We supply machine builders, who fit small robot arms into their own loading and picking cells. They are asking for a compact six-axis industrial arm that they can bolt down, connect and program like any other axis group.

1. Payload 10 kg, with its centre on the tool axis up to 100 mm beyond the tool flange. Reach 900 mm to the wrist centre.
2. Travel of at least ±150° at the base, ±120° at the shoulder, 240° in all at the elbow, ±150° at the forearm, ±100° at the wrist and ±300° at the tool.
3. Top speed of at least 250°/s on the first three axes and 350°/s on the wrist axes. Duty is two-shift picking and machine loading.
4. Repeatability ±0.05 mm.
5. Tool flange to ISO 9409-1-31.5-4-M5.
6. The arm stands upright on a pedestal top of 340 x 280 mm, its own connectors included, and is bolted down from above.
7. Mass no more than 65 kg, so that a light hoist can place it.
8. Our cabinet has six 200 V servo drives, for 3,050 W of rated motor power in all.
9. When power fails, every axis must hold its load. Axis positions must be known again at switch-on.
10. Sealing IP54. No cable or hose may hang outside the arm.
11. A 12-core signal line must reach the elbow, and two 4 mm air lines the forearm.
12. Volume 400 a year. Works cost no more than €6,500 without the cabinet.
13. We are a machining and assembly works. Our boring heads reach 100 mm, and all tooling for the arm must stay under €60,000.

# The design

**1. What the load asks of each joint**

The worst pose is level and at full reach. The load then hangs 465 + 435 + 102 + 100 = 1,102 mm from the shoulder: 10 × 9.81 × 1.102 = 108 N m. With the links, I estimate 229 N m at J2 and 89 N m at J3. At J4 and J5 the load gives 98.1 × 0.202 = 20 N m, or about 21 with the wrist.

**2. Keeping the harness inside the moving joints**

Motors on the joint axes would be simplest, but they fill the centre. At J2 the harness would then need a slot of 280° round the reducer. I put the motors of J1 to J4 beside their axes, drive hollow reducers by toothed belts, and run the harness through the middle. Acetal guard tubes keep it off the fast hollow shafts. The tightest is J4, where a 12.5 mm bundle passes a 16.5 mm bore.

Twist is the price: J4 turns 170° over 280 mm of free harness, or 607° a metre. Jacketed cable isn't suited to that, so the leads are loose, fine-stranded wires in a greased sleeve, laid untwisted at mid-travel.

**3. Reducers and motors**

Repeatability calls for gearing without backlash. I choose strain wave units, whose crossed roller bearings also carry the next link.

| Joint | Reducer size | Motor | Total ratio | Needed, N m | Rated / peak, N m |
|---|---|---|---|---|---|
| J1 | 32 | 1,000 W | 101 | no gravity load | 215 / 395 |
| J2 | 40 | 1,000 W | 110 | 229 | 244 / 480 |
| J3 | 25 | 600 W | 100 | 89 | 113 / 178 |
| J4 | 20 | 200 W | 83 | 21 | 29 / 60 |
| J5 | 17 | 150 W | 87 | 21 | 27 / 37 |
| J6 | 17 | 100 W | 50 | load on axis | 11 / 33 |

A size 32 at J2 would bear 215 N m against 229, so J2 gets a size 40. The motors add up to 3,050 W, the whole allowance. J1 and J2 share one motor type, for cost.

Speed limits the ratios. At J2, 320°/s is 53.3 rpm, and × 109.8 it is 5,860 rpm at a motor that may turn at 6,000.

The J2 belt pulls 480 / (51 × 0.7 × 0.0446 m) = 302 N at peak. A 5M belt 25 mm wide may carry about 365 N.

**4. One beam beside the turret**

An arm of two beams would need a second bearing at each joint. The crossed rollers make that unnecessary. With the wrist straight, the payload lies only 131 mm aside of J2's output face, a tilt of 98 × 0.131 = 13 N m. When the arm swings, J1's peak tilts the bearing by up to 395 N m, so its moment rating must be checked against that, and J3's against its share. A single hollow beam therefore carries the elbow. Its outer side opens at both hubs, so the joint screws are driven from there.

**5. A wrist between two cheeks**

The J5 motor lies across the forearm, 153 mm behind the wrist, and drives by a 3M belt under a side cover. The J5 reducer sits in the side of the wrist body and is screwed to one cheek. The other cheek carries a hollow stub for a ball bearing in the wrist body, and the J6 leads pass through it. The J6 motor lies on the tool axis inside the wrist body and drives its reducer directly. That reducer's output is the ISO flange.

**6. Stops**

- **J1:** a 14 mm steel pin in the turret meets a steel block in the base at 170.5°. A runaway bends the pin, which is then changed.
- **J2:** two polyurethane pads meet a cast lug at 141°.
- **J3:** polyurethane at the backward end. The forward pad is nylon, because the forearm would reach the turret 0.2° later.
- **J4 to J6:** limited by the controller.

**7. Castings within the mass and the tooling money**

The bought reducers and motors weigh 28.5 kg, which leaves 36.5 kg of the limit. Iron castings at the same walls would weigh 2.7 times as much as aluminium and break it. I use A356.

Die casting would need steel dies for eleven castings, which €60,000 can't cover. Sand casting needs only patterns and core boxes. It asks for draft of 1° or more, 2.5 mm of stock on machined faces and walls of mostly 5 to 7 mm. The forearm's two side covers share one basic casting; one of them gains two bosses for the air ports.

The reducer pilots in base and turret are 115 and 140 mm, beyond the boring heads, so they are milled to size and gauged. The turret's 200 mm register for its floor is milled too, and has 0.15 mm of play. The upper arm's largest pilot, 96 mm, is still bored.

**8. The foot**

The foot measures 279 x 242 mm. With the rear connectors the length is 302 mm. Three M12 bolts go in from above. J2's peak alone, over a lever of at least 0.2 m, pulls 480 / 0.2 = 2.4 kN on a bolt. The push of the accelerating arm, 445 mm above the floor, comes on top: with the load's inertia alone, at most 229 / 9.81 × 480 / (10 × 1.102²) = 920 N, or 920 × 0.445 / 0.2 = 2.0 kN. An M12 of class 8.8, tightened to about 40 kN, has room for both.

**9. Sealing, supply and positions**

Covers lie on sponge gaskets, squeezed from 1.5 to 1 mm by spacer rings. O-rings seal the reducer faces. At J1 a lip on the base rises behind the turret's skirt, and two 6 mm drains empty the deck behind it.

Every motor has a spring-applied brake and a multi-turn encoder. Two lithium cells behind the connector plate keep the turn counts. In-line plugs in turret and elbow let one length of harness be changed alone.

**How each family is made**

- Base, turret, upper arm, elbow housing, neck, fork, wrist body and four covers: sand cast, milled, painted.
- Flat covers: laser-cut aluminium. Harness brackets and battery shelf: laser-cut, bent steel.
- Turret floor, adapter ring, stub, centring ring and guard tubes: turned.
- Reducer pulleys: turned from 7075, with milled grooves.
- Motor carriers: milled from 6061 plate. J5 motor plate: laser-cut steel.
- Gaskets: laser-cut sponge. Stop pads: milled.
- J1 stop pin: turned from 42CrMo4. Its block: milled from the same steel.
- J4 shims: laser-cut stainless steel. Battery board: FR4, etched and placed.
- Motors, reducers, belts, motor pulleys, connectors and fasteners: bought.

**Order of assembly**

1. Screw the turret floor to the J1 reducer in the open, then into the turret from below.
2. Screw the J1 stop block into the base and set the turret on it. Fit the J1 motor from below and tension its belt.
3. Fit the J2 reducer and motor through the turret's ends.
4. Screw on the upper arm, then the elbow with its J3 and J4 drives.
5. Join neck and fork, and screw them to J4 through the fork's throat.
6. Slide in the wrist with the J5 reducer. Fit centring ring, stub and J5 motor.
7. Thread the J6 leads through the stub, plug and tie them to the J6 motor, and put in the J6 drive from the front.
8. Draw the rest of the harness through, plug it in and tie it with each joint at mid-travel. Close the covers.

**Check against the brief**

1. Reach: met, 900 mm. Payload: to be tested at J2, which gives 244 N m against an estimated 229; the other joints have more in hand.
2. Travel: met, with ±170°, ±140°, 270°, ±170°, ±115° and ±360°. With the forearm rolled, the controller ends J3 at 63° instead of 70°, which leaves 263°. The forward stop that J3 still needs may take up to 23° of that.
3. Speed: met, with 280, 320, 355, 430, 400 and 480°/s. These are top speeds; with full load far out the ramps are longer. Harness life over two shifts: to be tested. Reducer life: not shown; it must be worked out from the load cycle.
4. Repeatability: to be tested.
5. Tool flange: met, with four M5 on 31.5 mm, a 40 mm spigot and a 20 mm recess.
6. Pedestal: met, 302 x 242 mm.
7. Mass: estimated at 58 kg; to be weighed.
8. Supply: met, 200 V and 3,050 W.
9. Holding: met. J2's brake gives 3.8 × 109.8 = 417 N m against 229, J3's 189 against 89, J4's 108 and J5's 42 against 21. J6 carries its load on the axis. Positions: met by the battery, whose two cells of about 2.4 Ah give 0.3 mA for 2 × 2.4 / 0.0003 = 16,000 hours.
10. IP54: to be tested. Nothing hangs outside: met.
11. Signal and air lines: met. The 12-pin signal socket is on the elbow, the two ports of the 4 mm air lines are on the forearm.
12. Volume: sand casting suits 400 a year; the machining hours are still to be worked out. Cost: not costed; quotes must be added up before release. The shared motor type, shared cover casting and flat hub covers serve it.
13. Boring heads: met up to 96 mm, with the wider bores milled instead. Tooling: not costed; sand patterns serve it, but they and the fixtures must be priced too.

**Trade-offs, and what stays open**

- The J1 motor and belt come out through the floor, so the arm must leave its pedestal for them.
- J3's nylon pad holds the drive's peak torque: 2.9 kN on 136 mm² is 22 MPa, and moist nylon yields at about 45. The polyurethane pads get 7 to 10 MPa at J2, depending on how far the lug's rounded corners bear, but 22 at J3, so I must work out how far they squeeze, and enlarge J3's if it yields too far. No pad takes the whole energy of a loaded run at top speed. The controller must slow the arm before them. Before release, both joints need stops that absorb this energy even if the controller fails, and this need is missed. The load alone brings ½ × 10 × 1.102² × 5.59² = 190 J to J2 and ½ × 10 × 0.637² × 6.20² = 78 J to J3; the links, the rotors and the push of the drives come on top. I still have to work out the whole energy, how far each stop yields, and whether lugs and bearings stand the force. J2 can give up 20° at each end for this; J3's forward stop must begin well before 63°, so that it has room to yield before a rolled forearm reaches the turret.
- The controller must also keep the links, wrist and tool apart in folded poses.
- The brakes of J1 to J5 sit on the motors and act through the belts, so a joint isn't held if its belt breaks. The manual must therefore have all five belts inspected every 4,000 hours, about a year of two shifts, and changed every 8,000; a life test must still confirm both intervals. It must also forbid anyone to be under an arm that isn't propped. That doesn't stop the fall: before release, J2 and J3 need brakes behind their belts.

The model doesn't yet have what I ask for before release: J2 and J3 still have only the pads described under Stops, and no brakes behind their belts.

design.py (build123d, millimetres) builds the pieces and their assembly, and ends with product, the parts list, where each made piece names the folder of its shop programs. Its other words: bodies: what moves as one, the first standing still; joins: how the copies of a body hold; joints: a tree, each at 0 in the pose drawn; couples: gears, screws, belts and cables; cables: drawn only; order: each copy with the way it comes from, and how far; show: about six seconds of the product at work; stands: false if it is held, hung or bolted down; mounted: what a wall, door or bench holds; yearly: how many are made in a year; spec: the ratings, loads, sizes and flows of such a product; drives: what moves each axis; tools: tool points with their payload; tolerances: datums, sizes and fits that matter, by piece. Part 1 of 4:

FILE: design.py
"""Compact six-axis industrial arm: 10 kg payload, 900 reach. It faces -x; the upper arm lies on the -y side."""

import functools
import math
from typing import NamedTuple

from build123d import *


# ================================================================ axes
SHOULDER_Z = 445        # floor to J2
ARM_LENGTH = 465        # J2 to J3
FOREARM_LENGTH = 435    # J3 to the wrist centre
FLANGE_LENGTH = 102     # wrist centre to the tool flange
FOREARM_ASIDE = 45      # J4 lies this far from J1, toward the upper arm
ARM_LEAN = 25
SEAM = 1.5              # gap between two links
MARK = (3, 12, 2)       # index marks: width, length, depth

# ================================================================ shop
DRAFT = 1.5             # of cast faces that run along the pull
STOCK = 2.5             # on cast faces that are machined
LEAD_IN = 0.5           # chamfer at pilots and seats
PILOT_PLAY = 0.03       # comes off the spigot
GASKET, GASKET_SET = 1.5, 1     # closed-cell EPDM sponge, free and squeezed
SPACER = {3: (3.2, 5), 4: (4.3, 7)}     # the ring in each eye of a gasket, on which its screw clamps: bore, outside
SEAL_WASHER = {4: (4.9, 6.2, 8.6), 5: (5.7, 7.4, 10)}       # bonded seals under the screws that pierce a cover: bore, lip, outside
SEAL_T, SEAL_LIP_T = 1, 1.3     # the steel ring, and the rubber lip before it is squeezed
LUG_T, CLINCH_HOLE = 0.8, 5.4
SHEET = 2               # flat covers and brackets
PITCH = {3: 0.5, 4: 0.7, 5: 0.8, 6: 1, 8: 1.25, 16: 1.5}        # M16 is the fine thread of a panel socket
TAP_DRILL = {3: 2.5, 4: 3.3, 5: 4.2, 6: 5, 8: 6.8, 16: 14.5}
CLEAR = {3: 3.4, 4: 4.5, 5: 5.5, 6: 6.6}
CAP_HEAD = {3: (5.5, 2.5), 4: (7, 3), 5: (8.5, 4), 6: (10, 5), 8: (13, 6)}      # ISO 4762: head, key
BUTTON_HEAD = {3: (5.7, 1.65, 2), 4: (7.6, 2.2, 2.5)}               # ISO 7380: head, height, key
WASHER = {4: (4.3, 9, 0.8), 5: (5.3, 10, 1), 6: (6.4, 12, 1.6)}     # ISO 7089: bore, outside, thickness
PIN_LENGTH = {3: 8, 4: 10, 5: 12, 6: 16}                            # diamond dowels that clock the reducers
PIN_PLAY, PIN_GRIP, PIN_SLIDE = 0.5, 0.01, 0.04                     # room under a dowel; interference of its shank; what comes off its head
DRILL_POINT = 140

# ================================================================ base (origin on the floor, on J1)
COLUMN_R, WALL = 106.5, 7
BASE_TOP = 244.5
LIP_R, LIP_TOP, LIP_GAP = 102, BASE_TOP + 5, 1      # the labyrinth of J1: a lip on the base rises behind the turret's skirt
DECK_DROP = 2                       # the deck lies this far under the reducer's seat, so that nothing stands on that joint
DRAIN_ANGLES, DRAIN_D = (60, 120), 6    # what passes the labyrinth runs off the deck through these
FOOT_H, FOOT_RELIEF = 33, 6
FOOT_BLEND, RELIEF_R = 3, 5         # round the column's root; at both ends of the relief
FOOT_NOSE = (-71, 97)               # x, radius
FOOT_CORNER = (85, 98, 23)          # x, y, radius
FOOT_PADS = (-121, 62)              # the underside is relieved between these
FLOOR_BOLTS = [(-141, 0), (88, -87), (88, 87)]      # three M12
FLOOR_DOWELS = [(-135, -51), (-135, 51), (82, -109), (82, 109)]
BOLT_D, BOLT_SEAT, DOWEL_D = 14, (24, 29), 8        # seat: diameter, height
BULGE_X, BULGE_HALF, BULGE_TOP, BULGE_ROOF = -122, 43, 165, 36      # the house of the J1 motor
BULGE_ROOT, BULGE_SIDE_R = (-50, 85), 170
BULGE_CROWN_R = 700                 # its front and roof are slightly crowned for draft
FLOOR_RIM = 17                      # top of the ledge that takes the bottom plate
FLOOR_SCREWS = [(77, 0), (44, 63), (-20, 74), (-76, 56), (-120, 14)]    # and mirrored
PANEL_X, PANEL_HALF, PANEL_Z = 104, 46, (40, 186)   # connector boss at the rear
PANEL_BACK, PANEL_RIM, PANEL_T = 88, 15, 3
PANEL_SCREWS = [(y, z) for y in (-38, 38) for z in (56, 113, 170)]
# The J1 stop: a sleeved steel pin in the turret meets the finger of a steel block in the base at 170.5 degrees. The sleeve bears the drive's peak.
# A runaway at full speed, reach and load (230 J) bends the pin by 29 degrees at 460 N m and 23 kN, after which it is changed
J1_STOP_R = 88
STOP_PIN, STOP_PIN_GRIP, STOP_SLEEVE = (14, 31, 45), 0.03, 2.5      # diameter, free length, length in the turret; interference; wall
STOP_BLOCK, STOP_FINGER = ((76, 98), 22, 11, 6.5), (10, 24)         # radii, half angle, height, corner; thickness, height
STOP_SCREWS, STOP_PAD = (87, 15), (33, 10)                          # radius, angle; half angle and height of the cast pad that the block is let into
BASE_EARTH = (96, -22, 162)         # seat of the base's earth screw, in a corner of the connector opening

# ================================================================ turret (origin where J1 and J2 cross)
BARREL_R = 107
TURRET_FOOT = BASE_TOP + SEAM - SHOULDER_Z
TURRET_END = -149
LOBE_DROP, LOBE_R = 70, 63          # the barrel deepens round the J2 motor
SLANT_Y, SLANT = 45, 37             # its far end is cut on a slant
OVAL = (103, 131)                   # half axes of the turret cover
OVAL_RIM, OVAL_SCREW_INSET = 14, 7
OVAL_SCREW_ANGLES = (0, 76, 121, 153)       # from the top of the oval, and mirrored
DOME = [(0, 103, 131), (10, 101, 121), (19, 95, 106), (25, 83, 88), (28, 54, 56)]       # height, half axes
DOME_INSIDE = [(-STOCK, 89, 117), (10, 87, 106), (17, 81, 92), (21, 70, 74), (23.5, 49, 51)]
FLOOR_PLAY = 0.15                           # comes off the floor's rim, and off the stop pin where it passes the floor
FLOOR_R, FLOOR_FLANGE = 100, (79, 16)       # the floor that J1 drives; inner radius and height of the flange that it is screwed to
STOP_BOSS = (32, 52)                        # round the J1 stop pin: width, top
LUG_R, LUG_HALF, LUG_END = (127, 152), 19, -142     # J2 stop lug: radii, half angle, face

# ================================================================ upper arm (origin on J2, z toward J3)
ELBOW_R = 71
HUB_IN, HUB_OUT = TURRET_END - SEAM, -257
BEAM_IN, BEAM_OUT, BEAM_WALL = -165, -251, 5.5
BEAM_MID = (BEAM_IN + BEAM_OUT) / 2
BEAM_HALF = (103, 70)               # half width at J2 and at J3
BEAM_BEVEL, HUB_BLEND = (19, 14), 5
BEAM_WAY = (64, 46)                 # harness windows from the hubs into the beam
HUB_RIM = (89, 57, 16)              # inner radius of the shoulder's and the elbow's rim, depth
HUB_FLAT = (105.5, -216, -238)      # datum flat under the shoulder hub: distance, its end, its hole
STOP_HALF, STOP_END = 20, -117      # the padded J2 lug: half angle over its buffers, which are met at 141 degrees; its end
STOP_BACKING = (110, 180, 5.5, 25)  # the beam's wall is thickened behind that lug, from the hub on: width, end, height, corner
J2_BUFFER, BUFFER_SINK = (24, 28, 20), (11, 16)     # polyurethane: width, length, thickness; the room for its screw
J3_LUG = (-1, 27)                   # in the elbow hub: the angles of its flanks
J3_BUFFER_R, J3_BUFFER_H = (56.5, 65), 20
J3_BUFFER_ARCS = (4.7, 28.5)        # nylon and polyurethane on those flanks, in degrees: met at 70.3 forward and 200.5 backward
J3_BUFFER_SEAT = (1.5, 3)           # its floor, over the reducer's face; its corner

# ================================================================ elbow (origin where J3 and J4 cross)
ELBOW_END = TURRET_END + FOREARM_ASIDE
ELBOW_WALL = 5
NECK_END, NECK_R, NECK_ROOT_R = -138, 60, 68
CASE_NOSE, CASE_NOSE_R = -66, (52, 58)      # the lobe over the J4 belt: x, radius at the middle and the far side
CASE_MID_R, CASE_BLEND = (70, 62), 10
CASE_TAIL = (116, 18, 20)                   # corner of the house of the J3 motor: x, z, radius
CASE_NEAR, CASE_FAR, CASE_COVER, CASE_RIM = -98, 92, 17, 8
CASE_SCREWS = [(-102, 35), (2, 56), (126, 25)]      # and mirrored; only the middle pair breaks the edge
USER_SOCKET, USER_THREAD = (-100, 61), 16   # on the neck: x, height of its seat; the plug on its lead passes the tapped hole
J3_STOP_R, J3_STOP_HALF, J3_STOP_H = (56, 64.5), 14, 19.5   # the lug that meets the buffers in the arm's hub
LEDGE_Y, LEDGE_Z, LEDGE_END = (68, 77, 81), 32.5, -52      # two ledges for the J4 carrier: underside, seat and cast top; inner edge; rear end

# ================================================================ forearm and wrist (origin at the wrist centre)
NOSE_R, FORK_HALF_H, FORK_SHOULDER = 48, 54, 95
FORK_SIDE, COVER_OUT, COVER_EDGE, COVER_WALL, COVER_RIM = 57, 70, 5, 3.5, 10.5
TAPER_FROM, COVER_END, FORK_END = 168, 236, 245
FORK_END_SECTION = (59, 53.5, 24)           # half width, half height, corner
COVER_TRIM = ((198, 54), (COVER_END, 35))
COVER_SCREWS = [(-4, 43), (74, 48), (151, 49.5), (229, 33)]     # and mirrored, and one in the nose
NOTCH_D, NOTCH_FLOOR = 8, 60.5
AIR_PORTS = [(75, -27), (75, 27)]
CHEEK_IN, THROAT_IN, THROAT_X = 49, 38, (52, 66, 92)
FORK_WINDOW = (69, 204, 38)                 # from, to, half height
FORK_WALL, FORK_FLANGE, FORK_PILOT, FORK_BORE = 5.5, 13, (82, 3), 72
NECK_PCD, NECK_RECESS = 95, 106
THROAT_CAP = (70, 8, 93)                    # a flush cap in the throat, through whose bore the screws of J4 are driven: diameter, thickness, face
CHEEK_BORE, RING_BORE = 34, 46              # for the stub; for the centring ring
J5_CENTRES, J5_MOTOR_FACE, J5_PLATE = 153, 41, (54, 72, 4)
J5_PLATE_SCREWS = [(x, z) for x in (-16, 16) for z in (-30, 30)]
WRIST_R, WRIST_HALF, WRIST_FRONT = 47, 48, -57.5
RING_R, RING_FRONT, RING_PILOT = 40, -76, (64, 3)
RING_WAIST = (-49, (30, -29))               # behind its collar the ring's boss draws in toward the barrel: from x, to radius and x
TAIL_HALF, TAIL_H, TAIL_END = 34, 42, 47
TAIL_SCREWS = [(y, z) for y in (-27, 27) for z in (-35, 35)]
J5_SEAT_Y, J5_POCKET, J5_PILOT, J5_RECESS = 28, 81, 56, 34
STUB_BEARING = (25, 37, 7)                  # 6805-2RS: bore, outside, width
BEARING_GRIP = 0.015                        # interference in the seat
STUB_PLAY = (0.015, 0.5)                    # the inner ring floats, as the reducer locates the wrist: on the journal, to the shoulder
BELT_LANE = (36, 1.5)                       # relief under the J5 belt: width, depth
STUB_FLANGE, STUB_PCD, STUB_BORE = (52, 2.5), 43, 20
STUB_BUSH = (26, 1, 0.8)                    # flange, wall, barb
CLAMP_RING = (62, 2.5, 53.5)                # diameter, thickness, its seat
CLAMP_GAP, CHEEK_CORD = 0.4, 2              # its shoulder stays clear of the reducer, so that the screws clamp the cheek; the O-ring there is squeezed 15 to 30% over +-0.15
FLANGE_PCD, FLANGE_SPIGOT, FLANGE_RECESS = 31.5, 40, 20     # ISO 9409-1-31.5-4-M5


# ================================================================ drives
class Reducer(NamedTuple):
    """A hollow strain wave unit. z runs from its seat toward its output."""
    size: int
    ratio: int
    ring_d: float       # outer ring of the crossed roller bearing, with 12 holes
    ring_h: float
    ring_pcd: float
    cover_d: float      # input cover, which is the pilot
    cover_h: float
    out_d: float        # output, with 16 tapped holes
    out_h: float
    out_pcd: float
    spigot_d: float
    spigot_h: float
    shaft_d: float      # hollow wave generator
    bore: float
    shaft_end: float
    thread: int
    seat_web: float     # of the casting that carries it
    out_web: float      # of the casting that it drives
    o_rings: tuple      # bores, at the seat and at the output
    tube: tuple         # guard tube: outside, bore, flange
    grams: int
    tapped: bool = False    # its ring is tapped, and screwed from behind the seat


class Motor(NamedTuple):
    """An AC servo motor. z runs from its flange along its shaft."""
    name: str
    frame: int
    watts: int
    pilot_d: float
    pilot_h: float
    pcd: float
    thread: int
    screws: int
    flange_t: float
    shaft_d: float
    shaft_l: float
    key: float
    rotor: tuple        # diameter, length
    lengths: tuple      # stator, brake, encoder
    brake_nm: float
    grams: int


class Belt(NamedTuple):
    pitch: int
    width: float
    length: float
    motor_teeth: int
    teeth: int
    centres: float
    face: float         # width of the teeth
    height: float       # from the motor's flange to the middle of the belt


class Carrier(NamedTuple):
    """The bridge that holds a motor beside a reducer; it slides to tension the belt."""
    height: float
    plate: float
    rail: tuple         # half distance of the rails, half distance of a rail's screws, width
    thread: int
    foot: float
    hole: float
    posts: tuple = ()   # where it is tapped for a post that holds the harness


class Saddle(NamedTuple):
    """The carrier of the J4 motor. Its two feet stand on ledges under the elbow's rim, so that its screws are driven from the cover's side; shims under them tension the belt."""
    height: float
    plate: float
    feet: tuple         # half distances of their inner and outer sides
    thread: int
    foot: tuple         # thickness, length behind the motor's flange
    hole: float
    screws: tuple       # in each foot, from the motor's flange


# Harness ties: each has an eye, is screwed to a post, and is pulled tight round the sleeved bundle.
TIE_BAND, TIE_EYE, TIE_REACH = (4.8, 1.3), (9, 2.5), 5.5    # width, thickness of band and eye; from the bundle to the screw
BUNDLE = {"J1": 18, "J2": 16, "J4": 12, "J5": 8}            # as the ties close: a little under the packed leads, which measure 18.5, 16.7, 12.5 and 8.5
POST_ACROSS, POST_STUD = 7, 6
TIE_ASIDE = {joint: d / 2 + TIE_REACH for joint, d in BUNDLE.items()}
COUPLING_X, COUPLING_HALF = 46, 40                          # the in-line plugs in the turret lie here, between two ties

R40 = Reducer(40, 51, 170, 31, 158, 140, 14, 135, 54, 122, 96, 5, 59, 46, 19, 6, 12, 14, (145, 104), (43, 39, 72), 7700)
R32 = Reducer(32, 81, 142, 26, 132, 115, 12, 110, 44, 100, 80, 4, 45, 36, 17.5, 5, 10, 12, (119, 85), (33, 29, 60), 4500, tapped=True)
R25 = Reducer(25, 81, 110, 22, 102, 90, 11, 85, 36, 77, 62, 3.5, 38, 29, 16, 4, 9, 10, (93, 66), (26.5, 24, 52), 2100)
R20 = Reducer(20, 51, 90, 22, 84, 72, 11, 70, 32, 62, 50, 3, 30, 21, 16.5, 3, 9, 8, (75, 53), (19, 16.5, 44), 1400)
M80 = Motor("Motor 80", 80, 1000, 70, 3, 90, 5, 4, 8, 19, 35, 6, (44, 56), (88, 32, 22), 3.8, 3500)
M60 = Motor("Motor 60", 60, 600, 50, 3, 70, 4, 4, 6, 14, 30, 5, (32, 63), (94, 30, 22), 1.9, 2100)
M40 = Motor("Motor 40", 40, 100, 30, 2.5, 46, 4, 2, 6, 8, 24, 3, (20, 28), (50, 25, 17), 0.38, 620)
M_J4 = M60._replace(name="J4 motor", watts=200, rotor=(32, 22), lengths=(50, 30, 22), brake_nm=1.3, grams=1200)
M_J5 = M40._replace(name="J5 motor", watts=150, rotor=(20, 42), lengths=(62, 25, 17), brake_nm=0.48, grams=720)
# The pull on each belt at its drive's peak, against what a glass-cord belt of that width may carry, in N:
# J1 219 of 290, J2 302 of 365, J3 123 of 175, J4 70 of 100, J5 43 of 50
B40 = Belt(5, 25, 355, 26, 56, 71, 26, 24.5)
B32 = Belt(5, 20, 320, 32, 40, 69.7, 21, 22)
B25 = Belt(5, 12, 305, 26, 32, 79.85, 13, 17.5)
B20 = Belt(3, 12, 249, 32, 52, 60.75, 13, 19.5)
B17 = Belt(3, 6, 390, 30, 26, J5_CENTRES, 7, 19.5)
C40 = Carrier(43, 8, (56, 16, 18), 6, 10, 44)
C32 = Carrier(38, 8, (44, 16, 18), 6, 10, 36, ((TIE_ASIDE["J1"], -30),))
C25 = Carrier(29.5, 7, (35, 14, 15), 5, 8, 32, ((6, -22.5),))
C20 = Saddle(32.5, 8, (31, 43), 4, (8, 23), 22, (0, -17))
J5_POSTS = [(-44, TIE_ASIDE["J4"]), (36, TIE_ASIDE["J5"])]      # on the J5 motor plate: behind the motor, and before it


class Groove(NamedTuple):
    """The pulley groove for a curvilinear belt, ISO 13050 type H."""
    pitch_line: float   # over the tips
    depth: float
    bottom_r: float
    flare: float        # of each flank
    tip_r: float
    back: float         # of the belt, over the tips


GROOVE = {5: Groove(0.57, 2.16, 1.56, 6, 0.48, 1.7), 3: Groove(0.38, 1.28, 0.91, 15, 0.3, 1.2)}
TENSION_SLIDE = 1.5     # each way in the slots; at J4, the pack of shims
PULLEY_WEB, PULLEY_PILOT = 5.5, 2.5
TUBE_FLANGE_T, TUBE_PILOT = 3, (0.1, 3)      # pilot: play, length
O_CORD, O_GROOVE, O_DEPTH = 1.5, {1.5: 2, 2: 2.7}, 1.15     # the usual cord; the width of the groove for each cord, and its depth
RUNNING = 0.05
J5_RATIO, J6_RATIO = 100, 50
J5_O_RINGS, J6_O_RING = (62, 40), 60        # bores: at the wrist and at the cheek; at the adapter ring
J5_PCD, J5_RING_PCD, J5_PULLEY_PCD, J6_PCD = 54, 74, 12.5, 72
SOCKETS = {"power": (14, 12), "encoder": (12, 10)}      # along the motor, across
SOCKET_H, PLUG_H, PLUG_GRIP = 3.5, 5, 0.04

# the connector plate and the encoder battery
POWER_INLET, ENCODER_INLET, USER_INLET = (8, 148), (-15, 118), (18, 114)
AIR_INLETS, EARTH_STUD = [(-7, 93), (17, 93)], (-23, 89)
BOARD, BOARD_HOLE_INSET, BOARD_T = (76, 52), 4, 1.6
CELL_Y, CELL_PEGS = (16, -2.2), [(-23.25, 6), (23.25, -6)]      # two AA holders, and the pegs of each
BOARD_AT, SHELF_Z, STANDOFF_H = 48, 61, 6       # the shelf passes the cored window with 2.6 to spare
SHELF_SCREWS = [(y, SHELF_Z + 14) for y in (-10, 20)]
EARTH_LUG = (11, 9)         # from its eye to its barrel, height of the barrel
COUPLING_WEB = 1            # the leads end this far from the middle of an in-line plug
BRACKET_SLOT, BRACKET_HALF, BEND_R = 30, 22, 2
BRACKET_PRONG, BRACKET_LINER = 12, 3                                # a fork's prongs reach this far past the harness; the rubber that lines it
SHOULDER_BRACKET = ([(0, 21), (-18, -10.5), (18, -10.5)], 75)       # screws, height of the tongue
ELBOW_BRACKET = ([(-20, 39), (20, 39)], 49)                         # the same, toward the shoulder


# ================================================================ helpers
def tan(angle):
    return math.tan(math.radians(angle))


def polar(r, angle):
    return r * math.cos(math.radians(angle)), r * math.sin(math.radians(angle))


def circle_of(count, pcd, first=0):
    return [polar(pcd / 2, first + 360 * k / count) for k in range(count)]


def mirrored(points):
    return [*points, *[(u, -v) for u, v in points[::-1] if v]]


def across_x(x, way=1):
    return Plane((x, 0, 0), (0, 1, 0), (way, 0, 0))


def across_y(y, way=-1, z=0):
    return Plane((0, y, z), (1, 0, 0), (0, way, 0))


def across_z(z, way=1):
    return Plane((0, 0, z), (1, 0, 0), (0, 0, way))


def outline(points):
    """A polygon; a third number rounds that corner."""
    with BuildSketch() as shape:
        Polygon(*[p[:2] for p in points], align=None)
        for u, v, r in (p for p in points if len(p) == 3):
            fillet(shape.vertices().sort_by_distance((u, v, 0))[0], r)
    face = shape.face()
    return Sketch([face if face.normal_at().Z > 0 else -face])


def belt_line(*circles):
    """The outline drawn tight round circles (u, v, r), listed anticlockwise."""
    pairs = list(zip(circles, circles[1:] + circles[:1]))
    touch = [math.degrees(math.atan2(b[1] - a[1], b[0] - a[0]) - math.acos((a[2] - b[2]) / math.dist(a[:2], b[:2]))) for a, b in pairs]
    with BuildSketch() as shape:
        with BuildLine():
            for k, (a, b) in enumerate(pairs):
                arc = CenterArc(a[:2], a[2], touch[k - 1], (touch[k] - touch[k - 1]) % 360)
                Line(arc @ 1, Vector(b[:2]) + Vector(polar(b[2], touch[k])))
        make_face()
    return shape.sketch


def disc(r, bore=0):
    with BuildSketch() as shape:
        Circle(r)
        if bore:
            Circle(bore, mode=Mode.SUBTRACT)
    return shape.sketch


def oblong(u0, u1, v0, v1, r=0):
    with BuildSketch() as shape:
        with Locations(((u0 + u1) / 2, (v0 + v1) / 2)):
            RectangleRounded(u1 - u0, v1 - v0, r) if r else Rectangle(u1 - u0, v1 - v0)
    return shape.sketch


def oval(a, b):
    with BuildSketch() as shape:
        Ellipse(a, b)
    return shape.sketch


def slot(a, b, width):
    return belt_line((*a, width / 2), (*b, width / 2))


def sector(radii, middle, half, corner=0, inset=0):
    """inset draws both flanks in, each parallel to itself."""
    with BuildSketch() as shape:
        add(disc(radii[1], radii[0]))
        with Locations(polar(inset / math.sin(math.radians(half)), middle)):
            Polygon((0, 0), polar(2 * radii[1], middle - half), polar(2 * radii[1], middle + half), align=None, mode=Mode.INTERSECT)
        if corner:
            fillet(shape.vertices(), corner)
    return shape.sketch


def prism(sketch, plane, h0, h1, taper=0):
    """The sketch on the plane, drawn out from h0 to h1 along its normal."""
    with BuildPart() as body:
        extrude(plane.offset(h0) * sketch, abs(h1 - h0), dir=plane.z_dir * math.copysign(1, h1 - h0), taper=taper)
    return body.part


def revolved(points, plane=Plane.XY):
    """The section (radius, height), turned about the plane's normal."""
    with BuildPart() as body:
        revolve(Plane(plane.origin, plane.x_dir, -plane.y_dir) * outline(points), Axis(plane.origin, plane.z_dir))
    return body.part


def rod(r, h0, h1, plane=Plane.XY, bore=0):
    return revolved([(bore, h0), (r, h0), (r, h1), (bore, h1)], plane)


def bored(d, depth, plane):
    """A bore below the plane, with its lead-in."""
    return revolved([(0, 0), (d / 2 + LEAD_IN, 0), (d / 2, -LEAD_IN), (d / 2, -depth), (0, -depth)], plane)


def cut(*tools):
    add(list(tools), mode=Mode.SUBTRACT)


def blend(body, radius, keep=lambda edge: True):
    """Rounds the edges in which the last feature met the body."""
    fillet(body.edges(Select.NEW).filter_by(keep), radius)


def round_off(body, radius, plane):
    """Rounds the edges of the body's face that lies in the plane."""
    faces = body.faces().filter_by(plane).filter_by(lambda face: abs(plane.to_local_coords(face.center()).Z) < 0.01)
    fillet(faces.edges(), radius)


class Holes(NamedTuple):
    """A pattern of holes that enter at a plane, against its normal. Threads are drawn plain."""
    plane: Plane
    points: list
    d: float
    depth: float
    tapped: bool = False
    blind: bool = False

    @property
    def drill_depth(self):
        return self.depth + (2 * PITCH[self.d] if self.tapped and self.blind else 0)

    def seats(self, lift=0):
        return [self.plane.location * Pos(u, v, lift) for u, v in self.points]


def drill(*patterns):
    for holes in (pattern for pattern in patterns if pattern.points):
        r = holes.d / 2
        core = TAP_DRILL[holes.d] / 2 if holes.tapped else r
        bottom = [(0, -holes.depth)]
        if holes.blind:
            bottom = [(core, -holes.depth), (core, -holes.drill_depth)] * holes.tapped + [(0, -holes.drill_depth - core / tan(DRILL_POINT / 2))]
        hole = revolved([(0, 0), (r, 0), (r, -holes.depth), *bottom])
        cut(*[seat * hole for seat in holes.seats()])


def index_mark(plane, r, angle, length=MARK[1]):
    """A round-bottomed groove in a barrel of radius r, from the end face at the plane."""
    width, _, depth = MARK
    return prism(slot(polar(r - depth + width / 2, angle), polar(r + width, angle), width), plane, 0, -length)


def threads(holes, male=False):
    ends = zip(holes.seats(), holes.seats(-holes.depth))
    return [{"male": male, "d": holes.d, "pitch": PITCH[holes.d], "from": list(a.position), "to": list(b.position)} for a, b in ends]


def pierced(sketch, points, d):
    with BuildSketch() as shape:
        add(sketch)
        with Locations(*points):
            Circle(d / 2, mode=Mode.SUBTRACT)
    return shape.sketch


def gasket(outside, inside, points, thread):
    """A flat gasket, with an eye for a spacer ring at each screw"""
    with BuildSketch() as shape:
        add(outside)
        add(inside, mode=Mode.SUBTRACT)
    return prism(pierced(shape.sketch, points, SPACER[thread][1]), Plane.XY, 0, GASKET)


# ================================================================ joint faces
J1_SEAT = Plane((0, 0, BASE_TOP + SEAM - R32.out_h), (-1, 0, 0), (0, 0, 1))     # in the base
J1_OUT = Plane((0, 0, TURRET_FOOT), (-1, 0, 0), (0, 0, 1))                      # in the turret
J2_SEAT = Plane((0, -122, 0), (0, 0, -1), (0, -1, 0))                           # in the turret
J2_OUT = J2_SEAT.offset(R40.out_h)                                              # in the upper arm
J3_SEAT = across_y(-92)                                                         # in the elbow
J3_OUT = across_y(J3_SEAT.origin.Y - R25.out_h - FOREARM_ASIDE, z=ARM_LENGTH)   # in the upper arm
J4_SEAT = across_x(-122, -1)                                                    # in the elbow
J4_OUT = across_x(FOREARM_LENGTH + J4_SEAT.origin.X - R20.out_h, -1)            # in the forearm neck
J5_SEAT = across_y(J5_SEAT_Y, 1)                                                # in the wrist body
J6_SEAT = across_x(RING_FRONT, -1)                                              # on the adapter ring
OUTPUT_PIN = 101.25                                                             # the angle of the dowel in a reducer's output


def ring_holes(reducer, seat):
    d = CLEAR[reducer.thread] if reducer.tapped else reducer.thread
    return Holes(seat, circle_of(12, reducer.ring_pcd, 15), d, reducer.seat_web + 1, tapped=not reducer.tapped)


def pin_hole(plane, pcd, angle, d, play=PIN_PLAY):
    """Half of a dowel that clocks a reducer, between two of its screws"""
    return Holes(plane, [polar(pcd / 2, angle)], d, PIN_LENGTH[d] / 2 + play, blind=True)


def seat_pin_hole(reducer, seat, play=PIN_PLAY):
    return pin_hole(seat, reducer.ring_pcd, 0, reducer.thread, play)


def output_pin_hole(reducer, out):
    return pin_hole(out.reverse(), reducer.out_pcd, -OUTPUT_PIN, reducer.thread)


def output_holes(reducer, out):
    return Holes(out.offset(reducer.out_web), circle_of(16, reducer.out_pcd), CLEAR[reducer.thread], reducer.out_web)


def seat_d(reducer):
    return reducer.ring_d + 2


def head_seat_d(reducer):
    return reducer.out_pcd + CAP_HEAD[reducer.thread][0] + 4


def machine_seat(reducer, seat, depth):
    """The pilot bore, face, screw ring and dowel hole that take a reducer"""
    cut(rod(seat_d(reducer) / 2, 0, depth, seat))
    cut(bored(reducer.cover_d, reducer.seat_web + 1, seat))
    if reducer.tapped:
        cut(rod(seat_d(reducer) / 2, -reducer.seat_web - STOCK - 1, -reducer.seat_web, seat))
    drill(ring_holes(reducer, seat), seat_pin_hole(reducer, seat))


def machine_output(reducer, out, face_d, depth):
    """The pilot bore, both faces and the screw ring of the web that a reducer drives"""
    cut(rod(face_d / 2, -depth, 0, out), rod(head_seat_d(reducer) / 2, reducer.out_web, reducer.out_web + STOCK + 1, out))
    cut(bored(reducer.spigot_d, reducer.out_web, out.reverse()))
    drill(output_holes(reducer, out), output_pin_hole(reducer, out))


# ================================================================ base
FLOOR_HOLES = Holes(across_z(FOOT_RELIEF, -1), mirrored(FLOOR_SCREWS), 4, 7, tapped=True, blind=True)
PANEL_HOLES = Holes(across_x(PANEL_X), PANEL_SCREWS, 4, 9, tapped=True, blind=True)
BOLT_HOLES = Holes(across_z(0, -1), FLOOR_BOLTS, BOLT_D, FOOT_H + 1)
DOWEL_HOLES = Holes(across_z(0, -1), FLOOR_DOWELS, DOWEL_D, FOOT_H + 1)
BASE_EARTH_HOLE = Holes(across_x(BASE_EARTH[0]), [BASE_EARTH[1:]], 4, BASE_EARTH[0] - PANEL_BACK, tapped=True)
BASE_EARTH_SEAT = Holes(across_x(BASE_EARTH[0] + STOCK), [BASE_EARTH[1:]], 16, STOCK)
STOP_POINTS = [polar(STOP_SCREWS[0], side * STOP_SCREWS[1]) for side in (-1, 1)]
STOP_SEAT = across_z(J1_SEAT.origin.Z)
STOP_BASE_HOLES = Holes(STOP_SEAT, STOP_POINTS, 6, R32.seat_web + 2, tapped=True)
DRAINS = [Holes(Plane((*polar(COLUMN_R, angle), J1_SEAT.origin.Z), z_dir=(*polar(1, angle), 0)), [(0, 0)], DRAIN_D, 2 * WALL, blind=True) for angle in DRAIN_ANGLES]
BOLT_SEATS = Holes(across_z(FOOT_H + 3), FLOOR_BOLTS + FLOOR_DOWELS[2:], BOLT_SEAT[0], FOOT_H + 3 - BOLT_SEAT[1])      # the rear ones run out over their dowels


def ridge(plane, pull, reach=400):
    """What lies beyond a cast face at the plane, which falls away by the draft on both sides of the parting."""
    fall = reach * tan(DRAFT)
    return prism(outline([(0, 0), (reach, -fall), (reach, reach), (-reach, reach), (-reach, -fall)]),
                 Plane(plane.origin, pull, Vector(pull).cross(plane.z_dir)), -reach, reach)


def floor_opening(grow=0):
    """The J1 motor goes in here"""
    return belt_line((0, 0, 71 + grow), (-99, 27, 14 + grow), (-99, -27, 14 + grow))


def panel_outline(inset=0, r=8):
    return oblong(inset - PANEL_HALF, PANEL_HALF - inset, PANEL_Z[0] + inset, PANEL_Z[1] - inset, r)


def bulge(inset=0):
    x, y = BULGE_X + inset, BULGE_HALF - inset / 3
    root = (BULGE_ROOT[0], BULGE_ROOT[1] - inset)
    slope = Plane((BULGE_X, 0, BULGE_TOP + 1 - 1.2 * inset), (0, 1, 0), (1, 0, tan(BULGE_ROOF)))
    with BuildPart() as body:
        with BuildSketch():
            with BuildLine():
                mirror(RadiusArc((x + 0.5, y), root, BULGE_SIDE_R - inset), Plane.XZ)
                RadiusArc((x + 0.5, -y), (x + 0.5, y), BULGE_CROWN_R)
                Line(root, (root[0], -root[1]))
            make_face()
        extrude(amount=BASE_TOP)
        add(prism(Pos(0, -BULGE_CROWN_R) * disc(BULGE_CROWN_R), slope, -150, 150), mode=Mode.INTERSECT)
        fillet(body.edges().filter_by(lambda e: e.center().Z > 1 and e.center().X < root[0] - 5), 3)
    return body.part


def panel_boss(end):
    with BuildPart() as boss:
        add(prism(panel_outline(), across_x(0), PANEL_BACK - 5, end))
        cut(ridge(across_z(PANEL_Z[1]), (0, 1, 0)), ridge(across_z(PANEL_Z[0], -1), (0, 1, 0)))
    return boss.part


@functools.cache
def base_skin():
    x, y, r = FOOT_CORNER
    with BuildPart() as column:
        add(rod(COLUMN_R, 0, LIP_TOP))
        add(bulge())
        blend(column, 6, lambda e: e.center().Z > 1)
    with BuildPart() as skin:
        extrude(belt_line((FOOT_NOSE[0], 0, FOOT_NOSE[1]), (x, -y, r), (x + 1.5, 0, r + 1), (x, y, r)), FOOT_H + 2)
        cut(ridge(across_z(FOOT_H + 1), (0, 1, 0)))
        fillet(skin.edges().filter_by(lambda e: e.bounding_box().min.Z > FOOT_H / 2 and e.bounding_box().size.Y > 1), 2)
        add(column.part)
        blend(skin, FOOT_BLEND, lambda e: e.center().Z > FOOT_H / 2)
        add(panel_boss(PANEL_X))
    return skin.part


@functools.cache
def base_room(reach=1):
    """The hollow, carried out through each opening by reach"""
    r, seat = COLUMN_R - WALL, J1_SEAT.origin.Z
    deck, bore, boss = seat - R32.seat_web - 2, R32.cover_d / 2 - STOCK, R32.ring_d / 2 + 0.5
    with BuildPart() as room:
        add(revolved([(0, FLOOR_RIM), (r, FLOOR_RIM, 3), (r, deck, 4), (bore, deck), (bore, seat + STOCK),
                      (boss - STOCK, seat + STOCK), (boss + DECK_DROP, seat - DECK_DROP, 3), (r, seat - DECK_DROP, 4), (r, LIP_TOP + reach), (0, LIP_TOP + reach)]))
        add(split(bulge(WALL), Plane.XY.offset(FLOOR_RIM + 0.5), mode=Mode.PRIVATE) & rod(2 * r, 0, deck - 3))
        add(prism(floor_opening(), Plane.XY, -reach, FLOOR_RIM + 2))
        cut(prism(oblong(PANEL_BACK, PANEL_X, -60, 60), Plane.XY, FLOOR_RIM + 8, deck - 6))
        cut(prism(sector((bore + 3, COLUMN_R), 0, STOP_PAD[0] + 2, 3), STOP_SEAT, -DECK_DROP - 1, STOCK - 0.5))
        cut(prism(sector((STOP_BLOCK[0][0], COLUMN_R), 0, STOP_PAD[0], 3), STOP_SEAT, 0, STOP_PAD[1]))
        add(prism(panel_outline(PANEL_RIM), across_x(0), PANEL_BACK - 10, PANEL_X + reach))
        x, y, z = BASE_EARTH
        cut(prism(oblong(y - 13, y + 7, z - 7, z + 13, 7), across_x(0), PANEL_BACK, x + STOCK))
    return room.part


def relief_section():
    return oblong(*FOOT_PADS, -2 * RELIEF_R, FOOT_RELIEF, RELIEF_R)


def stop_pocket():
    """Its ends take the blow on the stop block"""
    (inner, outer), half, _, corner = STOP_BLOCK
    return sector((inner - 2 * corner, outer + 0.2), 0, half + 0.1, corner)


def make_base():
    with BuildPart() as base:
        add(base_skin())
        cut(base_room())
        cut(prism(relief_section(), across_y(0), -140, 140), prism(floor_opening(16), Plane.XY, -1, FOOT_RELIEF))
        cut(prism(oblong(-60, 60, PANEL_Z[0] - 1, PANEL_Z[1] + 1), across_x(PANEL_X), 0, 5))
        cut(rod(COLUMN_R + 1, BASE_TOP, LIP_TOP, bore=LIP_R))
        machine_seat(R32, J1_SEAT, STOCK + 1)
        cut(prism(stop_pocket(), STOP_SEAT, 0, STOP_PAD[1] + 1))
        drill(STOP_BASE_HOLES, FLOOR_HOLES, PANEL_HOLES, BOLT_HOLES, DOWEL_HOLES, BOLT_SEATS, BASE_EARTH_SEAT, BASE_EARTH_HOLE, *DRAINS)
        cut(index_mark(across_z(BASE_TOP), COLUMN_R, 180))
    return base.part


STOP_BLOCK_SINKS = Holes(across_z(STOP_BLOCK[2]), STOP_POINTS, 11, 6.5)
STOP_BLOCK_HOLES = Holes(STOP_BLOCK_SINKS.plane.offset(-STOP_BLOCK_SINKS.depth), STOP_POINTS, CLEAR[6], STOP_BLOCK[2] - STOP_BLOCK_SINKS.depth)


def stop_block_outline():
    radii, half, _, corner = STOP_BLOCK
    return sector(radii, 0, half, corner)


def make_stop_block():
    foot, (thickness, height) = STOP_BLOCK[2], STOP_FINGER
    with BuildPart() as block:
        extrude(stop_block_outline(), height)
        for side in (-1, 1):
            beside = outline([(side * thickness / 2, foot, 1), (side * 50, foot), (side * 50, height + 1), (side * thickness / 2, height + 1)])
            cut(prism(beside, across_x(0), 0, COLUMN_R))
        drill(STOP_BLOCK_SINKS, STOP_BLOCK_HOLES)
    return block.part


def make_bottom_gasket():
    return gasket(floor_opening(14), floor_opening(), FLOOR_HOLES.points, 4)


def make_bottom_plate():
    with BuildPart() as plate:
        extrude(pierced(floor_opening(14), FLOOR_HOLES.points, CLEAR[4]), SHEET)
    return plate.part


def make_panel_gasket():
    return gasket(panel_outline(2, 6), panel_outline(PANEL_RIM), PANEL_SCREWS, 4)


def make_connector_plate():
    with BuildPart() as plate:
        with BuildSketch():
            add(pierced(panel_outline(2, 6), PANEL_SCREWS + SHELF_SCREWS, CLEAR[4]))
            for points, d in (([POWER_INLET], 32.5), ([ENCODER_INLET], 20.5), ([USER_INLET, *AIR_INLETS], 12.5), ([EARTH_STUD], CLEAR[5])):
                with Locations(*points):
                    Circle(d / 2, mode=Mode.SUBTRACT)
        extrude(amount=PANEL_T)
    return plate.part


def angle_bracket(foot, tongue, knee):
    """A sheet with its foot on z = 0, bent up so that its tongue's outer face lies at y = knee."""
    start = knee - SHEET - BEND_R
    with BuildPart() as bracket:
        add(prism(Pos(start, BEND_R + SHEET) * sector((BEND_R, BEND_R + SHEET), -45, 45), across_x(0), -BRACKET_HALF, BRACKET_HALF))
        extrude(foot, SHEET)
        add(prism(tongue, across_y(knee), 0, SHEET))
    return bracket.part


BOARD_HOLES = [(u * (BOARD[0] / 2 - BOARD_HOLE_INSET), v * (BOARD[1] / 2 - BOARD_HOLE_INSET)) for u in (-1, 1) for v in (-1, 1)]
SHELF_DEPTH = PANEL_X + GASKET_SET - BOARD_AT     # from the connector plate to the middle of the board
SHELF_FOOT = Plane((PANEL_X + GASKET_SET, 0, SHELF_Z), (0, 1, 0), (-1, 0, 0))
SHELF_HOLES = Holes(Plane.XY.offset(SHEET), [(y, SHELF_Z - z) for y, z in SHELF_SCREWS], CLINCH_HOLE, SHEET)
STANDOFF_HOLES = Holes(across_y(0, 1), [(v, -SHELF_DEPTH + u) for u, v in BOARD_HOLES], 4.2, SHEET)


def shelf_foot():
    return outline([(-BRACKET_HALF, -BEND_R - SHEET), (-BRACKET_HALF, -21, 5), (BRACKET_HALF + 5, -21, 5), (BRACKET_HALF + 5, -7), (BRACKET_HALF, -7), (BRACKET_HALF, -BEND_R - SHEET)])


def shelf_tongue():
    end, half = SHELF_DEPTH + BOARD[0] / 2 + 2, BOARD[1] / 2 + 2
    return outline([(-BRACKET_HALF, BEND_R + SHEET), (BRACKET_HALF, BEND_R + SHEET), (half, 16), (half, end, 4), (-half, end, 4), (-half, 16)])


def make_battery_shelf():
    with BuildPart() as shelf:
        add(angle_bracket(shelf_foot(), shelf_tongue(), 0))
        drill(SHELF_HOLES, STANDOFF_HOLES)
    return shelf.part


def make_battery_board():
    with BuildPart() as board:
        extrude(pierced(oblong(-BOARD[0] / 2, BOARD[0] / 2, -BOARD[1] / 2, BOARD[1] / 2), BOARD_HOLES, 3.2), BOARD_T)
        drill(Holes(across_z(BOARD_T), [(u, y + v) for y in CELL_Y for u, v in CELL_PEGS], 2.6, BOARD_T))
    return board.part


# ================================================================ turret
SLANT_PLANE = Plane((0, SLANT_Y, 0), (-1, 0, 0), (0, *polar(1, SLANT)))
OVAL_SCREWS = [(u * (OVAL[0] - OVAL_SCREW_INSET), v * (OVAL[1] - OVAL_SCREW_INSET)) for v, u in mirrored([polar(1, angle) for angle in OVAL_SCREW_ANGLES])]
SLANT_HOLES = Holes(SLANT_PLANE, OVAL_SCREWS, 4, 9, tapped=True, blind=True)
SLANT_RIM = 15
MOTOR_WAY = (-100, (39, 36), 7)     # the rim is thinner where the J2 motor backs off its belt: middle, half axes, what is left
DOME_NOTCH, DOME_FLANGE = 10, 4
FLOOR_SEAT = across_z(TURRET_FOOT + R32.out_web, -1)
SKIRT_D, SKIRT_H = 2 * (LIP_R + LIP_GAP), LIP_TOP + LIP_GAP - BASE_TOP - SEAM       # the rebate in which the base's lip runs
FLOOR_RING = circle_of(12, 2 * J1_STOP_R, 180)      # the stop pin, which clocks the floor, and eleven screws
J1_STOP_HOLE = Holes(FLOOR_SEAT, FLOOR_RING[:1], STOP_PIN[0], STOP_PIN[2] - R32.out_web + PIN_PLAY, blind=True)
FLOOR_FLANGE_HOLES = Holes(FLOOR_SEAT, FLOOR_RING[1:], 6, FLOOR_FLANGE[1] + 1, tapped=True)


def barrel(inset, y0):
    """Round from y0 to the column, deepened round the motor from there on."""
    with BuildPart() as body:
        add(prism(disc(BARREL_R - inset), across_y(0), 0, -y0))
        add(prism(belt_line((0, 0, BARREL_R - inset), (0, -LOBE_DROP, LOBE_R - inset)), across_y(0), 0, -200))
    return body.part


@functools.cache
def turret_skin():
    with BuildPart() as skin:
        add(barrel(0, TURRET_END))
        add(rod(COLUMN_R, TURRET_FOOT, 0, Plane((0, 0, 0), (0, 1, 0), (0, 0, 1))))
        blend(skin, 12)
        add(prism(sector(LUG_R, -90, LUG_HALF, 4), across_y(0), 80, -LUG_END))
        blend(skin, 4)
        split(bisect_by=SLANT_PLANE, keep=Keep.BOTTOM)
    return skin.part


@functools.cache
def turret_room(reach=1):
    """The hollow, carried out through each opening by reach"""
    r, bore, end = BARREL_R - WALL, R40.cover_d / 2 - STOCK, J2_SEAT.origin.Y - TURRET_END + reach
    register, under, over = FLOOR_R - STOCK, R32.out_web - STOCK, R32.out_web + FLOOR_FLANGE[1]
    with BuildPart() as room:
        add(barrel(WALL, J2_SEAT.origin.Y + R40.seat_web))
        round_off(room, 4, J2_SEAT.offset(-R40.seat_web))
        add(revolved([(0, -reach), (register, -reach), (register, under, 3), (FLOOR_FLANGE[0], under), (FLOOR_FLANGE[0], over), (r - 2, over, 3), (r - 2, -TURRET_FOOT), (0, -TURRET_FOOT)],
                     Plane(J1_OUT.origin, (0, 1, 0), J1_OUT.z_dir)))
        cut(prism(slot((J1_STOP_R, 0), (COLUMN_R, 0), STOP_BOSS[0]), J1_OUT, under + 1, STOP_BOSS[1]))
        split(bisect_by=SLANT_PLANE.offset(-SLANT_RIM), keep=Keep.BOTTOM)
        round_off(room, 2, SLANT_PLANE.offset(-SLANT_RIM))
        add(prism(Pos(0, MOTOR_WAY[0]) * oval(*MOTOR_WAY[1]), SLANT_PLANE, -SLANT_RIM - 1, -MOTOR_WAY[2]))
        round_off(room, 3, SLANT_PLANE.offset(-MOTOR_WAY[2]))
        add(prism(oval(OVAL[0] - OVAL_RIM, OVAL[1] - OVAL_RIM), SLANT_PLANE, -SLANT_RIM - 1, reach))
        add(revolved([(0, -R40.seat_web - 1), (bore, -R40.seat_web - 1), (bore, STOCK), (r, STOCK, 4), (r, end), (0, end)], J2_SEAT))
    return room.part


def make_turret():
    with BuildPart() as turret:
        add(turret_skin())
        cut(turret_room())
        cut(rod(SKIRT_D / 2, 0, SKIRT_H, J1_OUT), bored(2 * FLOOR_R, R32.out_web - SKIRT_H, across_z(TURRET_FOOT + SKIRT_H, -1)))
        machine_seat(R40, J2_SEAT, STOCK + 1)
        drill(SLANT_HOLES, J1_STOP_HOLE, FLOOR_FLANGE_HOLES)
        cut(index_mark(across_z(TURRET_FOOT, -1), COLUMN_R, 180), index_mark(across_y(TURRET_END), BARREL_R, 180))
        cut(prism(oblong(-MARK[0] / 2, MARK[0] / 2, -LUG_R[1] - 2, -LUG_R[0] + 2), across_y(LUG_END), 1, -MARK[2]))
    return turret.part


# The floor stands on the output of J1, in the turret's axes. It is screwed to the reducer in the open, and then into the turret from below.
FLOOR_TOP, FLOOR_OUT = across_z(R32.out_web), J1_OUT.offset(-TURRET_FOOT)
FLOOR_SCREW_HOLES = Holes(across_z(0, -1), FLOOR_RING[1:], CLEAR[6], R32.out_web)
FLOOR_PIN_HOLE = Holes(across_z(0, -1), FLOOR_RING[:1], STOP_PIN[0], R32.out_web)
FLOOR_POST_HOLES = Holes(FLOOR_TOP, [(COUPLING_X + TIE_ASIDE["J1"], side * COUPLING_HALF) for side in (-1, 1)], 4, POST_STUD + 1, tapped=True, blind=True)


def floor_section():
    """Its rim steps in to clear the base's lip."""
    pilot, rebate, bore, top, c = FLOOR_R - FLOOR_PLAY / 2, COLUMN_R - WALL - 2 * LIP_GAP, R32.spigot_d / 2, R32.out_web, LEAD_IN
    return [(pilot - c, top), (pilot, top - c), (pilot, SKIRT_H), (rebate, SKIRT_H), (rebate, 0)], [(bore, top), (bore, c), (bore + c, 0)]


def make_turret_floor():
    with BuildPart() as floor:
        add(turned(floor_section()))
        drill(output_holes(R32, FLOOR_OUT), output_pin_hole(R32, FLOOR_OUT), FLOOR_SCREW_HOLES, FLOOR_PIN_HOLE, FLOOR_POST_HOLES)
    return floor.part


def stop_pin_profile():
    """From the end that is pressed into the turret; z = 0 is the underside of the floor."""
    (d, free, held), c = STOP_PIN, LEAD_IN
    tight, loose = (d + STOP_PIN_GRIP) / 2, (d - FLOOR_PLAY) / 2
    return [(tight - c, held), (tight, held - 3 * c), (tight, R32.out_web + 1), (loose, R32.out_web), (loose, c - free), (loose - c, -free)]


def make_stop_pin():
    profile = stop_pin_profile()
    return revolved([(0, profile[0][1]), *profile, (0, profile[-1][1])])


def make_stop_sleeve():
    return rod(STOP_PIN[0] / 2 + STOP_SLEEVE, -STOP_PIN[1], -1, bore=STOP_PIN[0] / 2 - 0.2)


def notch(point, way, d, plane, h0, h1):
    """The room for a sunk screw, open toward the cover's edge."""
    return prism(slot(point, tuple(Vector(point) + Vector(way).normalized() * d)[:2], d), plane, h0, h1)


def oval_normal(u, v):
    return u / OVAL[0] ** 2, v / OVAL[1] ** 2


def dome(rows):
    with BuildPart() as body:
        loft([Plane.XY.offset(h) * oval(a, b) for h, a, b in rows])
    return body.part


DOME_HOLES = Holes(across_z(DOME_FLANGE), OVAL_SCREWS, CLEAR[4], DOME_FLANGE)


def make_turret_cover():
    with BuildPart() as cover:
        add(dome(DOME))
        cut(dome(DOME_INSIDE))
        cut(*[notch(p, oval_normal(*p), DOME_NOTCH, Plane.XY, DOME_FLANGE, 30) for p in OVAL_SCREWS])
        drill(DOME_HOLES)
    return cover.part


def make_turret_gasket():
    return gasket(oval(OVAL[0] - 1, OVAL[1] - 1), oval(OVAL[0] - OVAL_RIM, OVAL[1] - OVAL_RIM), OVAL_SCREWS, 4)

# ================================================================ upper arm
SHOULDER_HOLES = Holes(across_y(HUB_OUT), circle_of(6, 196, 90), 4, 9, tapped=True, blind=True)
ELBOW_HUB_HOLES = Holes(across_y(HUB_OUT, z=ARM_LENGTH), circle_of(4, 128, 45), 4, 9, tapped=True, blind=True)
DATUM_HOLE = Holes(across_z(-HUB_FLAT[0], -1), [(0, -HUB_FLAT[2])], 6, 6, blind=True)
ARM_EARTH_HOLE = Holes(J2_OUT.offset(R40.out_web), [polar(R40.out_pcd / 2, 11.25)], 4, R40.out_web, tapped=True)      # between two screws of J2
ARM_POST_HOLE = ARM_EARTH_HOLE._replace(points=[(-59.5, -TIE_ASIDE["J2"])])     # likewise, for the tie that holds the harness
BUFFER_Y = STOP_END - J2_BUFFER[1] / 2
BUFFER_SEATS = [Rot(0, side * STOP_HALF, 0) * Pos(-side * (J2_BUFFER[2] + (BUFFER_Y - BEAM_IN + 1) * tan(1)), BUFFER_Y, sum(LUG_R) / 2) * Rot(0, 0, side) * Rot(0, side * 90, 0) for side in (-1, 1)]
BUFFER_HOLES = [Holes(Plane(seat).offset(0.5), [(0, 0)], 5, 13.5, tapped=True, blind=True) for seat in BUFFER_SEATS]
HUB_WALL = (6.5, 5)     # shoulder, elbow


def beam_section(z, inset=0):
    half = BEAM_HALF[0] + (BEAM_HALF[1] - BEAM_HALF[0]) * z / ARM_LENGTH - inset
    thick = (BEAM_IN - BEAM_OUT) / 2 - inset
    side = thick - BEAM_BEVEL[1] + inset / 2
    quarter = [(half - side * tan(DRAFT), side, 5), (half - BEAM_BEVEL[0] + inset / 2, thick, 5)]
    right = [*[(x, -y, r) for x, y, r in quarter[::-1]], (half, 0), *quarter]
    return Plane((0, BEAM_MID, z)) * outline([*right, *[(-p[0], -p[1], *p[2:]) for p in right]])


def beam(inset=0):
    with BuildPart() as body:
        loft([beam_section(0, inset), beam_section(ARM_LENGTH, inset)], ruled=True)
    return body.part


def hub(r, z, stock=0):
    """A hub, drafted from the middle of the beam toward both ends."""
    crest = BEAM_MID + 1
    ends = [(r + 0.5 - abs(y - crest) * tan(1), y) for y in (HUB_OUT - stock, crest, HUB_IN + stock)]
    return revolved([(0, ends[0][1]), *ends, (0, ends[2][1])], Plane((0, 0, z), (0, 0, 1 if z else -1), (0, 1, 0)))


def stop_lug():
    """It reaches over the turret's barrel, and meets the lug there at both ends of J2."""
    fall = (STOP_END - BEAM_IN) * tan(1)
    tip = sector((LUG_R[0] + fall, LUG_R[1] - fall), 90, STOP_HALF, 3, J2_BUFFER[2] + fall)
    with BuildPart() as lug:
        loft([across_y(BEAM_IN - 1) * sector(LUG_R, 90, STOP_HALF, 3, J2_BUFFER[2]), across_y(STOP_END) * tip], ruled=True)
    return lug.part


@functools.cache
def arm_skin(stock=0):
    with BuildPart() as skin:
        add(beam())
        add(hub(BARREL_R, 0, stock))
        blend(skin, HUB_BLEND)
        add(hub(ELBOW_R, ARM_LENGTH, stock))
        blend(skin, HUB_BLEND)
        add(stop_lug())
        blend(skin, HUB_BLEND)      # the lug's root
    return skin.part


def hub_room(reducer, out, r, rim, reach):
    web, bore = reducer.out_web + STOCK, reducer.spigot_d / 2 - STOCK
    start, end = out.origin.Y - HUB_IN - reach, out.origin.Y - HUB_OUT
    return revolved([(0, start), (r, start), (r, -STOCK, 3), (bore, -STOCK), (bore, web), (r, web, 4), (r, end - HUB_RIM[2], 4),
                     (rim, end - HUB_RIM[2]), (rim, end + reach), (0, end + reach)], out)


def stop_backing():
    """It carries the stop lug's moment into the hub, and slopes down to the wall all round"""
    width, end, height, corner = STOP_BACKING
    return prism(oblong(-width / 2, width / 2, 0, end, corner), across_y(BEAM_IN - BEAM_WALL), 0, height, taper=60)


@functools.cache
def arm_room(reach=1):
    """Both hubs and the beam between them, carried out through each opening by reach"""
    way = oblong(-BEAM_WAY[0] / 2, BEAM_WAY[0] / 2, -HUB_OUT - HUB_RIM[2] - 2 - BEAM_WAY[1], -HUB_OUT - HUB_RIM[2] - 2, 12)
    with BuildPart() as room:
        add(beam(BEAM_WALL))
        cut(rod(BARREL_R, 0, 300, across_y(0)), rod(ELBOW_R, 0, 300, across_y(0, z=ARM_LENGTH)), stop_backing())
        add(prism(way, across_z(0, -1), 0, -ARM_LENGTH))
        add(hub_room(R40, J2_OUT, BARREL_R - HUB_WALL[0], HUB_RIM[0], reach))
        add(hub_room(R25, J3_OUT, ELBOW_R - HUB_WALL[1], HUB_RIM[1], reach))
        cut(prism(sector((J3_BUFFER_R[0] + 0.5, ELBOW_R), sum(J3_LUG) / 2, (J3_LUG[1] - J3_LUG[0]) / 2 + 2), across_y(0, z=ARM_LENGTH), -HUB_IN + 1.5, -J3_OUT.origin.Y))
        cut(rod(9, 0, -14, Plane(DATUM_HOLE.seats()[0])))
    return room.part


def j3_buffer_outline(k, more=0, inward=0):
    """k: 0 the forward one, 1 the backward one. Its seat is longer by more, and open toward the axis by inward."""
    arc, way = J3_BUFFER_ARCS[k] + more, 2 * k - 1
    with BuildSketch() as shape:
        add(sector((J3_BUFFER_R[0] - inward, J3_BUFFER_R[1]), J3_LUG[k] + way * arc / 2, arc / 2))
        corners = shape.vertices() if more else shape.vertices().sort_by_distance((*polar(J3_BUFFER_R[1], J3_LUG[k]), 0))[:1]
        fillet(corners, J3_BUFFER_SEAT[1] + 0.1)
    return shape.sketch


def j3_buffer_seat(k):
    return j3_buffer_outline(k, 5, 5)


J3_BUFFER_FLOOR = across_y(J3_OUT.origin.Y + J3_BUFFER_SEAT[0], z=ARM_LENGTH)


def make_upper_arm():
    with BuildPart() as arm:
        add(arm_skin())
        cut(arm_room())
        machine_output(R40, J2_OUT, R40.out_d + 6, STOCK + 1)
        machine_output(R25, J3_OUT, R25.out_d + 6, STOCK + 1)
        cut(prism(oblong(-30, 30, -BARREL_R - 5, -HUB_FLAT[0]), across_y(0), -HUB_FLAT[1], -HUB_OUT))
        cut(*[prism(j3_buffer_seat(k), J3_BUFFER_FLOOR, 0, -J3_BUFFER_H - 1) for k in (0, 1)])
        drill(SHOULDER_HOLES, ELBOW_HUB_HOLES, DATUM_HOLE, ARM_EARTH_HOLE, ARM_POST_HOLE, *BUFFER_HOLES)
        cut(index_mark(across_y(HUB_IN, 1), BARREL_R - 0.5, 180), index_mark(across_y(HUB_IN, 1, ARM_LENGTH), ELBOW_R - 0.5, 180))
    return arm.part


def hub_cover_outline(r, flat=None):
    with BuildSketch() as shape:
        Circle(r)
        if flat:
            split(bisect_by=Plane.XZ.offset(flat), keep=Keep.BOTTOM)
    return shape.sketch


def make_shoulder_cover():
    with BuildPart() as cover:
        extrude(pierced(hub_cover_outline(BARREL_R - 0.5, HUB_FLAT[0]), SHOULDER_HOLES.points + SHOULDER_BRACKET[0], CLEAR[4]), SHEET)
    return cover.part


def make_elbow_hub_cover():
    with BuildPart() as cover:
        extrude(pierced(disc(ELBOW_R - 0.5), ELBOW_HUB_HOLES.points + [(u, -v) for u, v in ELBOW_BRACKET[0]], CLEAR[4]), SHEET)
    return cover.part


def make_shoulder_gasket():
    return gasket(hub_cover_outline(BARREL_R - 0.5, HUB_FLAT[0]), disc(HUB_RIM[0]), SHOULDER_HOLES.points, 4)


def make_elbow_hub_gasket():
    return gasket(disc(ELBOW_R - 0.5), disc(HUB_RIM[1]), ELBOW_HUB_HOLES.points, 4)


ARM_POST = 12
HARNESS_Y = ARM_POST_HOLE.plane.origin.Y - ARM_POST - TIE_EYE[1] - BUNDLE["J2"] / 2     # the harness runs up the beam here
GROMMET_H = HARNESS_Y - HUB_OUT + GASKET_SET


def bracket_holes(bracket):
    return Holes(Plane.XY.offset(SHEET), bracket[0], CLINCH_HOLE, SHEET)


def bracket_foot(bracket):
    screws, knee = bracket
    half, wide, start, end = BRACKET_HALF, BRACKET_HALF + 5, knee - SHEET - BEND_R, min(v for _, v in screws) - 7
    return outline([(-half, start), (-wide, start - 2), (-wide, end, 4), (wide, end, 4), (wide, start - 2), (half, start)])


def fork_slot(width):
    return slot((0, GROMMET_H), (0, 2 * GROMMET_H), width)


def bracket_tongue():
    """An open fork: it slides over the laid harness as the cover closes, and only guides it."""
    top = GROMMET_H + BRACKET_PRONG
    with BuildSketch() as shape:
        add(oblong(-BRACKET_HALF, BRACKET_HALF, BEND_R + SHEET, top))
        add(fork_slot(BRACKET_SLOT), mode=Mode.SUBTRACT)
        fillet(shape.vertices().group_by(Axis.Y)[-1], 3)
    return shape.sketch
